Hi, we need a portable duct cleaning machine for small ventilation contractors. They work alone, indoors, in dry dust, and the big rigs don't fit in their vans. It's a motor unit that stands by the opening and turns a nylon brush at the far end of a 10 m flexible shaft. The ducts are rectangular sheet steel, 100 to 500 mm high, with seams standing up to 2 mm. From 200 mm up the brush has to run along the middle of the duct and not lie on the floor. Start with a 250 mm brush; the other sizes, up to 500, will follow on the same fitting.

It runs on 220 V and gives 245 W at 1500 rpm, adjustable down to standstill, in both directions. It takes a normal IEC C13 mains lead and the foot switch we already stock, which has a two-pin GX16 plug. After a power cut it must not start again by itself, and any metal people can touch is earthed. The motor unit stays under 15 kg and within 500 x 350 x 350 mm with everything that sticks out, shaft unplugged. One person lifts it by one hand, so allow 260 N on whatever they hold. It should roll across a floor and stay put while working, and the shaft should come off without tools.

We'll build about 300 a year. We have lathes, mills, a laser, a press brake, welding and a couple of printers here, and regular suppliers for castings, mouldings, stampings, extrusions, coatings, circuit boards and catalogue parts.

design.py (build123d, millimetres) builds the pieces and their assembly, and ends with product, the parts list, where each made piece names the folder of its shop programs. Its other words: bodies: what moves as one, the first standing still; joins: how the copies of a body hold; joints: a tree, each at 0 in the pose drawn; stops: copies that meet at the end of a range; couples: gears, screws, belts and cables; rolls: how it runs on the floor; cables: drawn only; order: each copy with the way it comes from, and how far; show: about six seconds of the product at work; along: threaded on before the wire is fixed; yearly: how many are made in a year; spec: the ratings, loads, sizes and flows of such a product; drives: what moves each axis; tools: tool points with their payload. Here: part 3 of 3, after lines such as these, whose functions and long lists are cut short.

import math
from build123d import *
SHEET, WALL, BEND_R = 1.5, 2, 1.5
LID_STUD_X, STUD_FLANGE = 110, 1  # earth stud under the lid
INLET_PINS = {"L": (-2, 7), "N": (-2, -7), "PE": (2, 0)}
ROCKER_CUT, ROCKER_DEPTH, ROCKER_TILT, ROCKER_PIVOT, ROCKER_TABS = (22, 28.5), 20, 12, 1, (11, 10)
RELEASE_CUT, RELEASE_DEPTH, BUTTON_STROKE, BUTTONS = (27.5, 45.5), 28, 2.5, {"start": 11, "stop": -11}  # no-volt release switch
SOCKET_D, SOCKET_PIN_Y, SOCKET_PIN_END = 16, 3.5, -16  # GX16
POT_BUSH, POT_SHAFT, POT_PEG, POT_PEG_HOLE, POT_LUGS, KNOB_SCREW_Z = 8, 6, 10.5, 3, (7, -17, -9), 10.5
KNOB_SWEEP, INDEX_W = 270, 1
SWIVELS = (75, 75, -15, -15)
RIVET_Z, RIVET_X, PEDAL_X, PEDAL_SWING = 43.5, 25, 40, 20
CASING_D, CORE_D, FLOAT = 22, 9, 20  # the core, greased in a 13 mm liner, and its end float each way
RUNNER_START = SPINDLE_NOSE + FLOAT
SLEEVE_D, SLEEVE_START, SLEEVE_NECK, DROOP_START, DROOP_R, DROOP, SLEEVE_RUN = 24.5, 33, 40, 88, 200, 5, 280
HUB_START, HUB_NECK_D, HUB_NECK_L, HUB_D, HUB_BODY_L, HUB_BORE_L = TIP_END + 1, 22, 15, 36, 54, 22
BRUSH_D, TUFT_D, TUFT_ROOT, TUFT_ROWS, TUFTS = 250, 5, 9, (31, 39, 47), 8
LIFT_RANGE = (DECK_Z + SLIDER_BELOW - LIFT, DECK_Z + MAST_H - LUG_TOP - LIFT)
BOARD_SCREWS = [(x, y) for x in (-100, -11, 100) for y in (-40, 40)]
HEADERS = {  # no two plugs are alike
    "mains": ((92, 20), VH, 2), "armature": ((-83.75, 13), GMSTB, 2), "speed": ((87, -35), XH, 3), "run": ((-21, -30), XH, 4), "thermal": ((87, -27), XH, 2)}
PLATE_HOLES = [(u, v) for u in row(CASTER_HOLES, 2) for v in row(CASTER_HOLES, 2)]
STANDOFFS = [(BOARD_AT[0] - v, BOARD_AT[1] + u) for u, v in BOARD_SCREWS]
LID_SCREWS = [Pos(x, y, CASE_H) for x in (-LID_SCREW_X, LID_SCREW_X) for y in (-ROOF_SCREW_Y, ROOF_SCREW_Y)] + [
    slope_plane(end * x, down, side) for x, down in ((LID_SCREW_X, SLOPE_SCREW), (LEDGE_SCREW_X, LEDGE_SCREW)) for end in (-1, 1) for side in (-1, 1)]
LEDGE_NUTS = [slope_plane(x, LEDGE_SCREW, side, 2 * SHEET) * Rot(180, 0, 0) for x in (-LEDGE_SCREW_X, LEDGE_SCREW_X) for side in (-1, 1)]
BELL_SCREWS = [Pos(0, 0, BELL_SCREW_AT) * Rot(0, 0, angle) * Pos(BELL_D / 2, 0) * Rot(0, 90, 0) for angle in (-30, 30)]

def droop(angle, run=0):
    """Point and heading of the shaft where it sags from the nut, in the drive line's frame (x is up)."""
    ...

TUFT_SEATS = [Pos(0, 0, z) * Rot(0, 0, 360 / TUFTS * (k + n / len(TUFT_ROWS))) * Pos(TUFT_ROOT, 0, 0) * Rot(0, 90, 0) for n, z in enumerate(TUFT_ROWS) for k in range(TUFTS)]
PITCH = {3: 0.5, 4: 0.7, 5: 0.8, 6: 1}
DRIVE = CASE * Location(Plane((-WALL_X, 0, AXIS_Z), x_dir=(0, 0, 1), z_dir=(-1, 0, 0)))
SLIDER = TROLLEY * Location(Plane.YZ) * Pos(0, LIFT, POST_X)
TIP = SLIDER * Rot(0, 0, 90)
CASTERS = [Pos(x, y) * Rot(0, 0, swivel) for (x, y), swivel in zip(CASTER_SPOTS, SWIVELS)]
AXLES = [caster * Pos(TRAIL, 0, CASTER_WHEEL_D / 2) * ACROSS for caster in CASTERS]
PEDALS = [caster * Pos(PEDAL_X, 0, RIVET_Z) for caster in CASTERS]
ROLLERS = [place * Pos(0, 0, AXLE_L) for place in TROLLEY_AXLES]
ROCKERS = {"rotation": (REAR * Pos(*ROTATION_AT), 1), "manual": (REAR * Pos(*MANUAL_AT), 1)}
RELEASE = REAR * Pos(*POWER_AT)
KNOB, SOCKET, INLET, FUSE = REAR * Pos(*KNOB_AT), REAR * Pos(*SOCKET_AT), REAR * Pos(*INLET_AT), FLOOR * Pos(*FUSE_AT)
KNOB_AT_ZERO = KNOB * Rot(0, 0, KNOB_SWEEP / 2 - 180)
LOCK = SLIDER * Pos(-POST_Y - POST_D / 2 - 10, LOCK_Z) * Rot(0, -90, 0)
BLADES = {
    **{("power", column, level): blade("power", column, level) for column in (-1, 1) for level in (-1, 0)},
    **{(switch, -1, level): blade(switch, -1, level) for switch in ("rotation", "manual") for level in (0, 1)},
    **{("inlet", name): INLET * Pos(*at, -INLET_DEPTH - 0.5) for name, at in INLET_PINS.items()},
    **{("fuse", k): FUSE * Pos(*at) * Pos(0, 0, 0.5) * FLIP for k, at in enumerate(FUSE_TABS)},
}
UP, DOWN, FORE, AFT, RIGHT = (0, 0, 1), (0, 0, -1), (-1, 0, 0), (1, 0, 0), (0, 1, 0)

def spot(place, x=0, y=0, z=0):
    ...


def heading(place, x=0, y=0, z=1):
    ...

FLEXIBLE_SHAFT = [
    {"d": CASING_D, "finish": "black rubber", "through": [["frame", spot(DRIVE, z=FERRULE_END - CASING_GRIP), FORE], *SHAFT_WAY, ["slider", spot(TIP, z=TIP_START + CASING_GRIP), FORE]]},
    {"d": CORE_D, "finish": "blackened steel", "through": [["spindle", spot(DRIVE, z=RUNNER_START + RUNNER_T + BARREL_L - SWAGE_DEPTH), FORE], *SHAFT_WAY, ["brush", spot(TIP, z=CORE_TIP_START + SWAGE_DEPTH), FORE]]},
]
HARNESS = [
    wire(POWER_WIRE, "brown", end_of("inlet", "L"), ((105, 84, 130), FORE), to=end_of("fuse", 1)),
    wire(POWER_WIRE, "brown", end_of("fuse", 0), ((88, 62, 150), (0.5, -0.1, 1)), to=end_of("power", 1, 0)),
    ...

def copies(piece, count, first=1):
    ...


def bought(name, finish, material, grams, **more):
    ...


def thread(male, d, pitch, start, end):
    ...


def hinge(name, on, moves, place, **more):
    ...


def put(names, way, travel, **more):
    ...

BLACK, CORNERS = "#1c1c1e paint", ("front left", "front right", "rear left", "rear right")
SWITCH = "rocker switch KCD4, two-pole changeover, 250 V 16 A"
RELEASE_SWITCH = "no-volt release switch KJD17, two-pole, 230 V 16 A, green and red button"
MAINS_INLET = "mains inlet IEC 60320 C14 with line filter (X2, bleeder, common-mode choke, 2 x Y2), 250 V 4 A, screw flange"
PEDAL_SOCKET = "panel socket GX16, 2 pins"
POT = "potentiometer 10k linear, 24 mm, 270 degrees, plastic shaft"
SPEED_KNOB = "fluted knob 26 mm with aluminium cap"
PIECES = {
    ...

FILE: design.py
    "Trolley tyre": bought("sponge rubber tyre 50 x 13, soft (25 % at 60 kPa)", "black rubber", "foam", 4),
    "Wheel pin": bought("shoulder screw ISO 7379 8 x 12, M6", "blackened steel", "steel", 12, threads=[thread(True, 6, 1, (0, 0, 0), (0, 0, -11))]),
    "Cap washer": bought("wide washer ISO 7093, 5.3 x 15", "zinc steel", "steel", 1.5),
    "Thumb screw": bought("knurled thumb screw DIN 464 M5 x 10 with locking patch", "zinc steel", "steel", 15, threads=[thread(True, 5, 0.8, (0, 0, 0), (0, 0, -10))]),
    "Cross screw": bought("socket cap screw ISO 4762 M4 x 16 with locking patch", "zinc steel", "steel", 2.5, threads=[thread(True, 4, 0.7, (0, 0, 0), (0, 0, -16))]),
    "Lid screw": bought("flanged button head screw M4 x 8", "stainless steel", "stainless steel", 1.6, threads=[thread(True, 4, 0.7, (0, 0, 0), (0, 0, -8))]),
    "Insulating foil": bought("silicone thermal pad for TO-247, 4 kV", "grey rubber", "silicone", 0.3),
    "Power transistor": bought("MOSFET IRFP460, 500 V 20 A, TO-247", "black plastic", "epoxy", 6),
    "Freewheel diode": bought("fast double diode MUR3060PT, 600 V 30 A, TO-247", "black plastic", "epoxy", 6),
    "Bridge rectifier": bought("bridge rectifier GBU6K, 800 V 6 A", "black plastic", "epoxy", 4),
    "Reservoir": bought("snap-in capacitor 330 uF 400 V, 105 C, 1.5 A ripple, 30 x 35", "black plastic", "aluminium", 38),
    "Bleed resistor": bought("metal-oxide resistor 33k 5 W, 500 V", "grey plastic", "epoxy", 4),
    "Mains header": bought("header JST B2P3-VH, 250 V 10 A", "white plastic", "PA6", 1),
    "Mains plug": bought("plug JST VHR-3N with two contacts", "white plastic", "PA6", 1.5),
    "Armature header": bought("header Phoenix GMSTBVA 2,5/2-G-7,62, 630 V 12 A", "green plastic", "PA6", 1.5),
    "Armature plug": bought("plug Phoenix GMSTB 2,5/2-ST-7,62", "green plastic", "PA6", 4),
    "Speed header": bought("header JST B3B-XH-A", "white plastic", "PA6", 0.4),
    "Speed plug": bought("plug JST XHP-3", "white plastic", "PA6", 0.4),
    "Run header": bought("header JST B4B-XH-A", "white plastic", "PA6", 0.5),
    "Run plug": bought("plug JST XHP-4", "white plastic", "PA6", 0.5),
    "Thermal header": bought("header JST B2B-XH-A", "white plastic", "PA6", 0.3),
    "Thermal plug": bought("plug JST XHP-2", "white plastic", "PA6", 0.3),
    "Rocker body": bought(SWITCH, "black plastic", "PA6", 14),
    "Rocker": bought(SWITCH, "#d8301c plastic", "PC", 3),
    "Release switch": bought(RELEASE_SWITCH, "black plastic", "PA6", 45),
    "Start button": bought(RELEASE_SWITCH, "#2e8b3a plastic", "PA6", 3),
    "Stop button": bought(RELEASE_SWITCH, "#d8301c plastic", "PA6", 3),
    "Flange washer": bought("toothed washer DIN 6797 A 4.3", "zinc steel", "steel", 0.14),
    "Socket washer": bought("toothed washer DIN 6797 A 17", "zinc steel", "steel", 2),
    "Inlet": bought(MAINS_INLET, "black plastic", "PA6", 36),
    "Inlet pin": bought(MAINS_INLET, "nickel", "brass", 1.5),
    "Socket shell": bought(PEDAL_SOCKET, "chrome", "zinc", 8, threads=[thread(True, SOCKET_D, 1, (0, 0, 0), (0, 0, -9))]),
    "Socket insert": bought(PEDAL_SOCKET, "black plastic", "bakelite", 2),
    "Socket pin": bought(PEDAL_SOCKET, "nickel", "brass", 0.8),
    "Socket nut": bought("panel nut M16 x 1", "chrome", "brass", 2.5, threads=[thread(False, SOCKET_D, 1, (0, 0, 0), (0, 0, 3))]),
    "Potentiometer": bought(POT, "zinc steel", "steel", 16, threads=[thread(True, POT_BUSH, 0.75, (0, 0, -WALL), (0, 0, 5.5))]),
    "Pot shaft": bought(POT, "black plastic", "PA6", 2),
    "Pot nut": bought("panel nut M8 x 0.75", "zinc steel", "steel", 1, threads=[thread(False, POT_BUSH, 0.75, (0, 0, 0), (0, 0, 2.2))]),
    "Knob": bought(SPEED_KNOB, "black plastic", "bakelite", 6, threads=[thread(False, 3, 0.5, (0, 9.5, KNOB_SCREW_Z), (0, POT_SHAFT / 2, KNOB_SCREW_Z))]),
    "Knob cap": bought(SPEED_KNOB, "aluminium", "aluminium", 0.4),
    "Fuse holder": bought("covered fuse holder 5 x 20 with fuse T 4 A 250 V", "black plastic", "PA6", 10),
    "Receptacle": bought("insulated crimp terminal, blade receptacle 6.3 x 0.8", "#b8c8d8 plastic", "brass", 1),
    "Earth lug": bought("crimp ring terminal 4.3", "tin", "copper", 1),
    "Lid stud": bought("weld stud ISO 13918 PT M4 x 10", "steel", "steel", 1, threads=[thread(True, 4, 0.7, (0, 0, STUD_FLANGE), (0, 0, 10))]),
    **{piece: {"bought": size, "finish": "zinc steel"} for piece, size in {
        "Ledge nut": "CLINCH M4", "Foot nut": "CLINCH M6", "Fuse nut": "CLINCH M3", "Standoff": "STANDOFF M3x16", "Earth stud": "STUD M4x16", "Earth nut": "ISO4032 M4",
        "Bond nut": "ISO10511 M4", "Bell screw": "ISO10642 M5x12",
        "Handle screw": "ISO7380 M6x12", "Caster screw": "ISO7380 M5x8", "Post screw": "ISO7380 M5x10", "Caster nut": "CLINCH M5",
        "Flange screw": "ISO4762 M4x8", "Motor screw": "ISO4762 M6x20", "Foot screw": "ISO4762 M6x10", "Hub screw": "ISO4026 M4x8",
        "Knob screw": "ISO4026 M3x6", "Board screw": "ISO7045 M3x6", "Sink screw": "ISO7045 M3x6", "Inlet screw": "ISO7045 M3x8", "Fuse screw": "ISO7045 M3x6", "Chip screw": "ISO7045 M3x10",
    }.items()},
}


def caster_parts(k):
    return [f"Caster {part}-{k}" for part in ("plate", "fork", "wheel", "axle", "pedal")] + copies("Caster rivet", 2, 2 * k - 1)


BODIES = {
    "frame": [],
    "spindle": ["Spindle-1", *copies("Inner ring", 2), "Bearing spacer-1", "Spindle circlip-1", "Key-1", "Spindle hub-1", "Motor hub-1", "Coupling spider-1", *copies("Hub screw", 2), "Motor rotor-1"],
    "core": ["Core drive end-1"],
    "slider": ["Trolley slider-1", "Thumb screw-2", "Tip ferrule-1", *copies("Tip outer ring", 2), "Ferrule circlip-1"],
    "lift lock": ["Thumb screw-1"],
    "brush": ["Core tip-1", *copies("Tip inner ring", 2), "Tip spacer-1", "Clip spacer-1", "Tip circlip-1", "Brush hub-1", "Cross screw-1", *copies("Tuft", len(TUFT_SEATS))],
    "knob": ["Pot shaft-1", "Knob-1", "Knob cap-1", "Knob screw-1"],
    **{f"{name} rocker": [f"Rocker-{k}"] for k, name in enumerate(ROCKERS, 1)},
    **{f"{name} button": [f"{name.capitalize()} button-1"] for name in BUTTONS},
    **{f"{name} fork": [f"Caster fork-{k}", f"Caster axle-{k}", *copies("Caster rivet", 2, 2 * k - 1)] for k, name in enumerate(CORNERS, 1)},
    **{f"{name} wheel": [f"Caster wheel-{k}"] for k, name in enumerate(CORNERS, 1)},
    **{f"{name} pedal": [f"Caster pedal-{k}"] for k, name in enumerate(CORNERS, 1)},
    **{f"trolley wheel {k}": [f"Trolley wheel-{k}", f"Trolley tyre-{k}"] for k in range(1, 5)},
}

JOINTS = [
    hinge("spindle", "frame", "spindle", DRIVE),
    {"name": "core float", "type": "slide", "on": "spindle", "moves": "core", "at": spot(DRIVE, z=RUNNER_START), "axis": FORE, "range": [-FLOAT, FLOAT]},
    {"name": "lift", "type": "slide", "on": "frame", "moves": "slider", "at": spot(SLIDER), "axis": UP, "range": list(LIFT_RANGE), "after": {"lift lock": 180}, "holds_by": ["Thumb screw-1", "Post extension-1"]},
    {"name": "lift lock", "type": "screw", "on": "slider", "moves": "lift lock", "at": spot(LOCK), "axis": heading(LOCK), "pitch": PITCH[5], "range": [0, 360]},
    hinge("brush", "slider", "brush", TIP),
    hinge("speed knob", "frame", "knob", KNOB, range=[-KNOB_SWEEP, 0], holds_by=["Pot shaft-1", "Potentiometer-1"]),
    *[hinge(f"{name} rocker", "frame", f"{name} rocker", place * Rot(0, -90 * way, 0), range=[0, 2 * ROCKER_TILT], holds_by=[f"Rocker-{k}", f"Rocker body-{k}"]) for k, (name, (place, way)) in enumerate(ROCKERS.items(), 1)],
    *[{"name": f"{name} button", "type": "slide", "on": "frame", "moves": f"{name} button", "at": spot(RELEASE, y=y), "axis": FORE, "range": [0, BUTTON_STROKE],
       "holds_by": [f"{name.capitalize()} button-1", "Release switch-1"]} for name, y in BUTTONS.items()],
    *[hinge(f"{name} swivel", "frame", f"{name} fork", place) for name, place in zip(CORNERS, CASTERS)],
    *[hinge(f"{name} wheel", f"{name} fork", f"{name} wheel", place) for name, place in zip(CORNERS, AXLES)],
    *[hinge(f"{name} brake", f"{name} fork", f"{name} pedal", place * Rot(90, 0, 0), range=[0, PEDAL_SWING], holds_by=[f"Caster pedal-{k}", f"Caster fork-{k}"]) for k, (name, place) in enumerate(zip(CORNERS, PEDALS), 1)],
    *[hinge(f"trolley wheel {k}", "frame", f"trolley wheel {k}", place) for k, place in enumerate(ROLLERS, 1)],
]

HEADER_COPIES, PLUG_COPIES = [[f"{name.capitalize()} {half}-1" for name in HEADERS] for half in ("header", "plug")]

JOINS = [
    *[[wall, "Tray-1", "weld"] for wall in ("Front wall-1", "Rear wall-1")],  # TIG stitches inside, and at the tabs
    *[[part, "Tray-1", "press"] for part in (*copies("Ledge nut", 4), *copies("Caster nut", 16), *copies("Foot nut", 2), *copies("Standoff", len(STANDOFFS)), "Fuse nut-1", "Earth stud-1")],
    *[[part, "Spindle-1", "press"] for part in (*copies("Inner ring", 2), "Key-1")],
    ["Lid stud-1", "Lid-1", "weld"],
    ["Thrust washer-1", "Drive ferrule-1", "press"],
    ["Saddle trim-1", "Motor bracket-1", "glue"],
    ["Bend sleeve-1", "Drive ferrule-1", "glue"],
    *[[ring, "Core tip-1", "press"] for ring in copies("Tip inner ring", 2)],
    *[[post, "Trolley deck-1", "press"] for post in copies("Trolley post", 2)],
    *[[f"Trolley tyre-{k}", f"Trolley wheel-{k}", "press"] for k in range(1, 5)],
    *[[tuft, "Brush hub-1", "glue"] for tuft in copies("Tuft", len(TUFT_SEATS))],
    *[[body, "Rear wall-1", "snap"] for body in (*copies("Rocker body", 2), "Release switch-1")],
    *[[part, "Speed board-1", "solder"] for part in ("Power transistor-1", "Freewheel diode-1", "Bridge rectifier-1", "Bleed resistor-1", *copies("Reservoir", 2), *HEADER_COPIES)],
    *[[plug, header, "press"] for plug, header in zip(PLUG_COPIES, HEADER_COPIES)],
    *[[f"Receptacle-{k}", {"fuse": "Fuse holder-1", "power": "Release switch-1", **{name: f"Rocker body-{n}" for n, name in enumerate(ROCKERS, 1)}}.get(on[0]) or f"Inlet pin-{list(INLET_PINS).index(on[1]) + 1}", "press"]
      for k, on in enumerate(BLADES, 1)],
]

ORDER = [
    {"put": ["Tray-1"]},
    *[{"put": [f"Ledge nut-{k}"], "path": [heading(place, z=25), [0, 0, 60]]} for k, place in enumerate(LEDGE_NUTS, 1)],
    put([*copies("Foot nut", 2), "Fuse nut-1", *copies("Standoff", len(STANDOFFS)), "Earth stud-1"], DOWN, 20),
    put(copies("Caster nut", 16), UP, 200),
    put(["Front wall-1", "Rear wall-1"], UP, 150),
    *[put(caster_parts(k), DOWN, 20) for k in range(1, 5)],
    *[put(f"Caster screw-{4 * k + n - 4}", DOWN, 60, aside={part: [-u / 2, -v / 2, 0] for part in caster_parts(k)[1:]}) for k in range(1, 5) for n, (u, v) in enumerate(PLATE_HOLES, 1)],

    {"group": "spindle", "steps": [
        {"put": ["Spindle-1"]},
        put(["Inner ring-1", "Outer ring-1"], AFT, 60),
        put("Bearing spacer-1", AFT, 50),
        put(["Inner ring-2", "Outer ring-2"], AFT, 40),
        put("Spindle circlip-1", AFT, 30),
        put("Key-1", UP, 10)]},
    {"group": "output", "steps": [{"put": ["Output housing-1"]}, put("@spindle", AFT, 60), put("Housing circlip-1", AFT, 30)]},
    put("@output", FORE, 65),
    *[{"put": [f"{part}-{k}"], "path": [[80, 0, 0], [0, 0, 160]]} for k in range(1, 5) for part in ("Flange washer", "Flange screw")],
    put(["Spindle hub-1", "Coupling spider-1"], AFT, 25),
    put("Hub screw-1", UP, 150),
    {"group": "saddle", "steps": [{"put": ["Motor bracket-1"]}, put("Saddle trim-1", UP, 15)]},
    put("@saddle", UP, 200),
    {"group": "motor", "steps": [
        {"put": ["Motor stator-1", "Motor rotor-1"]},
        put("Motor hub-1", FORE, 25),
        put("Hub screw-2", UP, 12),
        put("Bell housing-1", FORE, 50),
        put(copies("Motor screw", 4), FORE, 25)]},
    {"put": ["@motor"], "path": [[67, 0, 0], [0, 0, 200]]},
    *[put(f"Bell screw-{k}", heading(DRIVE * place), 15) for k, place in enumerate(BELL_SCREWS, 1)],
    put(copies("Foot screw", 2), UP, 200),
    {"group": "board", "steps": [
        {"put": ["Speed board-1"]},
        put([*HEADER_COPIES, *copies("Reservoir", 2), "Bleed resistor-1", "Bridge rectifier-1", "Heat sink-1"], UP, 10),
        put(copies("Sink screw", 2), DOWN, 10),
        put(copies("Insulating foil", 2), AFT, 10),
        put(["Power transistor-1", "Freewheel diode-1"], UP, 45),
        put(copies("Chip screw", 2), AFT, 15)]},
    put("@board", UP, 200),
    put([*copies("Board screw", len(BOARD_SCREWS)), *PLUG_COPIES, "Fuse holder-1"], UP, 200),
    *[put(part, UP, 200) for part in ("Fuse screw-1", "Earth lug-1", "Earth nut-1", "Earth lug-2", "Earth lug-3", "Bond nut-1")],
    *[put([f"Rocker body-{k}", f"Rocker-{k}"], AFT, 35) for k in range(1, 3)],
    put(["Release switch-1", "Start button-1", "Stop button-1"], AFT, 50),
    put(["Inlet-1", *copies("Inlet pin", 3)], AFT, 55),
    put(copies("Inlet screw", 2), AFT, 12),
    put(["Socket shell-1", "Socket insert-1", *copies("Socket pin", 2)], AFT, 20),
    *[{"put": [part], "path": [[-20, 0, 0], [0, 0, 90]]} for part in ("Socket washer-1", "Socket nut-1")],
    {"put": ["Potentiometer-1", "Pot shaft-1"], "path": [[-20, 0, 0], [0, 0, 100]]},
    put("Pot nut-1", AFT, 16),
    put(["Knob-1", "Knob cap-1"], AFT, 16),
    put("Knob screw-1", heading(KNOB_AT_ZERO, 0, 1, 0), 10),
    put(copies("Receptacle", 2, len(BLADES) - 1), UP, 190),
    {"put": copies("Receptacle", len(BLADES) - 2), "path": [[-12, 0, 0], [0, 0, 160]]},
    {"group": "lid", "steps": [
        {"put": ["Lid-1"]},
        put("Handle-1", UP, 10),
        *[put(parts, DOWN, 15) for parts in (["Lid stud-1", "Handle strip-1"], copies("Handle screw", 2), "Earth lug-4", "Bond nut-2")]]},
    put("@lid", UP, 70),
    *[put(f"Lid screw-{k}", heading(place), 12) for k, place in enumerate(LID_SCREWS, 1)],
    {"group": "shaft end", "steps": [{"put": ["Drive ferrule-1"]}, put("Thrust washer-1", AFT, 35), put("Bend sleeve-1", FORE, 65), put("Core drive end-1", AFT, 45)]},
    put("@shaft end", FORE, 70),  # the square is entered and the ferrule seated by feel, with the nut slid back on the casing
    {"put": ["Cap nut-1"], "path": [heading(DRIVE, z=65), heading(DRIVE, *droop(DROOP)[1] * (SLEEVE_RUN + 30))]},
    {"group": "trolley", "steps": [
        {"put": ["Trolley deck-1"]},
        put(copies("Trolley post", 2), UP, 20),
        put(copies("Post extension", 2), UP, 15),
        *[put(f"{part}-{k}", heading(place), 30) for part in ("Axle extension", "Trolley wheel", "Trolley tyre", "Wheel pin") for k, place in enumerate(ROLLERS, 1)],
        put("Trolley slider-1", UP, 140),
        put(copies("Cap washer", 2), UP, 10),
        put(copies("Post screw", 2), UP, 12),
        put("Thumb screw-1", heading(LOCK), 12)]},
    put("@trolley", UP, 20),
    {"group": "tip", "steps": [
        {"put": ["Tip ferrule-1"]},
        put("Core tip-1", AFT, 115),
        put(["Tip inner ring-1", "Tip outer ring-1"], FORE, 55),
        put("Tip spacer-1", FORE, 50),
        put(["Tip inner ring-2", "Tip outer ring-2"], FORE, 35),
        *[put(part, FORE, 30) for part in ("Ferrule circlip-1", "Clip spacer-1", "Tip circlip-1")]]},
    put("@tip", AFT, 85),
    put("Thumb screw-2", UP, 12),
    {"group": "brush", "steps": [{"put": ["Brush hub-1"]}, *[put(f"Tuft-{k}", heading(TIP * place), 12) for k, place in enumerate(TUFT_SEATS, 1)]]},
    put("@brush", FORE, 25),
    put("Cross screw-1", UP, 22),
]

product = {
    "name": "Flexible shaft duct cleaning machine",
    "yearly": 300,
    "pieces": PIECES,
    "bodies": BODIES,
    "joins": JOINS,
    "joints": JOINTS,
    "stops": [
        {"joint": "lift", "at": LIFT_RANGE[0], "between": ["Trolley slider-1", "Trolley deck-1"]},
        {"joint": "lift", "at": LIFT_RANGE[1], "between": ["Trolley slider-1", "Cap washer-1"]},
        {"joint": "core float", "at": -FLOAT, "between": ["Core drive end-1", "Spindle-1"]},
        {"joint": "core float", "at": FLOAT, "between": ["Core drive end-1", "Thrust washer-1"]},
        *[{"joint": f"{name} button", "at": at, "between": [f"{name.capitalize()} button-1", "Release switch-1"]} for name in BUTTONS for at in (0, BUTTON_STROKE)],
    ],
    "couples": [{"follows": "brush", "drive": "spindle", "ratio": 1, "cable": True}],
    "drives": [{"joint": "spindle", "by": ["Motor stator-1", "Motor rotor-1"], "rated": 1.56, "peak": 1.9, "speed": 9000}],
    "tools": [{"on": "Brush hub-1", "at": spot(TIP, z=HUB_START + TUFT_ROWS[1]), "payload_kg": 0}],
    # Mains, 220 V 2.9 A: filtered inlet, T 4 A fuse, two-pole no-volt release switch, varistor, run relay and bridge.
    # Bleed: 33k across the reservoir brings it to 60 V in 35 s.
    # Precharge, 9 A at most: the run relay fills the reservoir through a 33 ohm PTC, which a second relay bridges before the motor starts.
    # Bus, 300 V: chopped to 0 to 180 V; armature current is measured and held to 2 A; a latching relay reverses the red and black motor wires at rest.
    # Gate supply, 15 V 10 mA: live, from a module of its own on the board.
    # Control, 5 V 0.25 A: isolated from the mains, for the controller, the relay coils and all that follows.
    # Speed: potentiometer; anticlockwise lug at 0 V (grey), wiper (white), clockwise lug at 5 V (yellow). Direction: rotation rocker, on the violet wires.
    # Run: manual rocker and foot switch socket in parallel (orange), then the motor's thermal switch (white), feed the run relay's coil.
    # After a power cut, a jam of 3 s or a hot motor, the brush stays off until rocker and foot switch have been released.
    # Earth: green wires to a stud of their own on the tray; the inlet's has its own nut, the motor's and the lid's lie above it.
    # The walls stay bare under the toothed washers; a steel braid in the casing, crimped into both ferrules, earths shaft and trolley.
    "cables": FLEXIBLE_SHAFT + HARNESS,
    "rolls": {"along": FORE, "wheels": [*[[f"{name} wheel", f"Caster wheel-{k}"] for k, name in enumerate(CORNERS, 1)], *[[f"trolley wheel {k}", f"Trolley tyre-{k}"] for k in range(1, 5)]]},
    "order": ORDER,
    "show": [
        {"move": {"lift lock": 180, **{f"{name} brake": PEDAL_SWING for name in CORNERS}}, "seconds": 0.5},
        {"move": {"lift": 60, **{f"{name} swivel": -swivel for name, swivel in zip(CORNERS, SWIVELS)}}, "seconds": 1},
        {"move": {"lift lock": 0, "start button": BUTTON_STROKE, "speed knob": -180}, "seconds": 0.5},
        {"move": {"start button": 0}, "seconds": 0.2},
        {"move": {"manual rocker": 2 * ROCKER_TILT}, "seconds": 0.2},
        {"move": {"spindle": 1440, "roll": 150}, "seconds": 1.8, "steady": True},
        {"move": {"manual rocker": 0}, "seconds": 0.2},
        {"move": {"rotation rocker": 2 * ROCKER_TILT}, "seconds": 0.2},
        {"move": {"manual rocker": 2 * ROCKER_TILT}, "seconds": 0.2},
        {"move": {"spindle": 0, "roll": 0}, "seconds": 1.8, "steady": True},
    ],
    "spec": {"grams": 16200, "volts": 220, "watts": 245, "loads": [{"on": "Handle-1", "newtons": 260, "way": UP}, {"joint": "spindle", "newton_metres": 1.9}]},
}
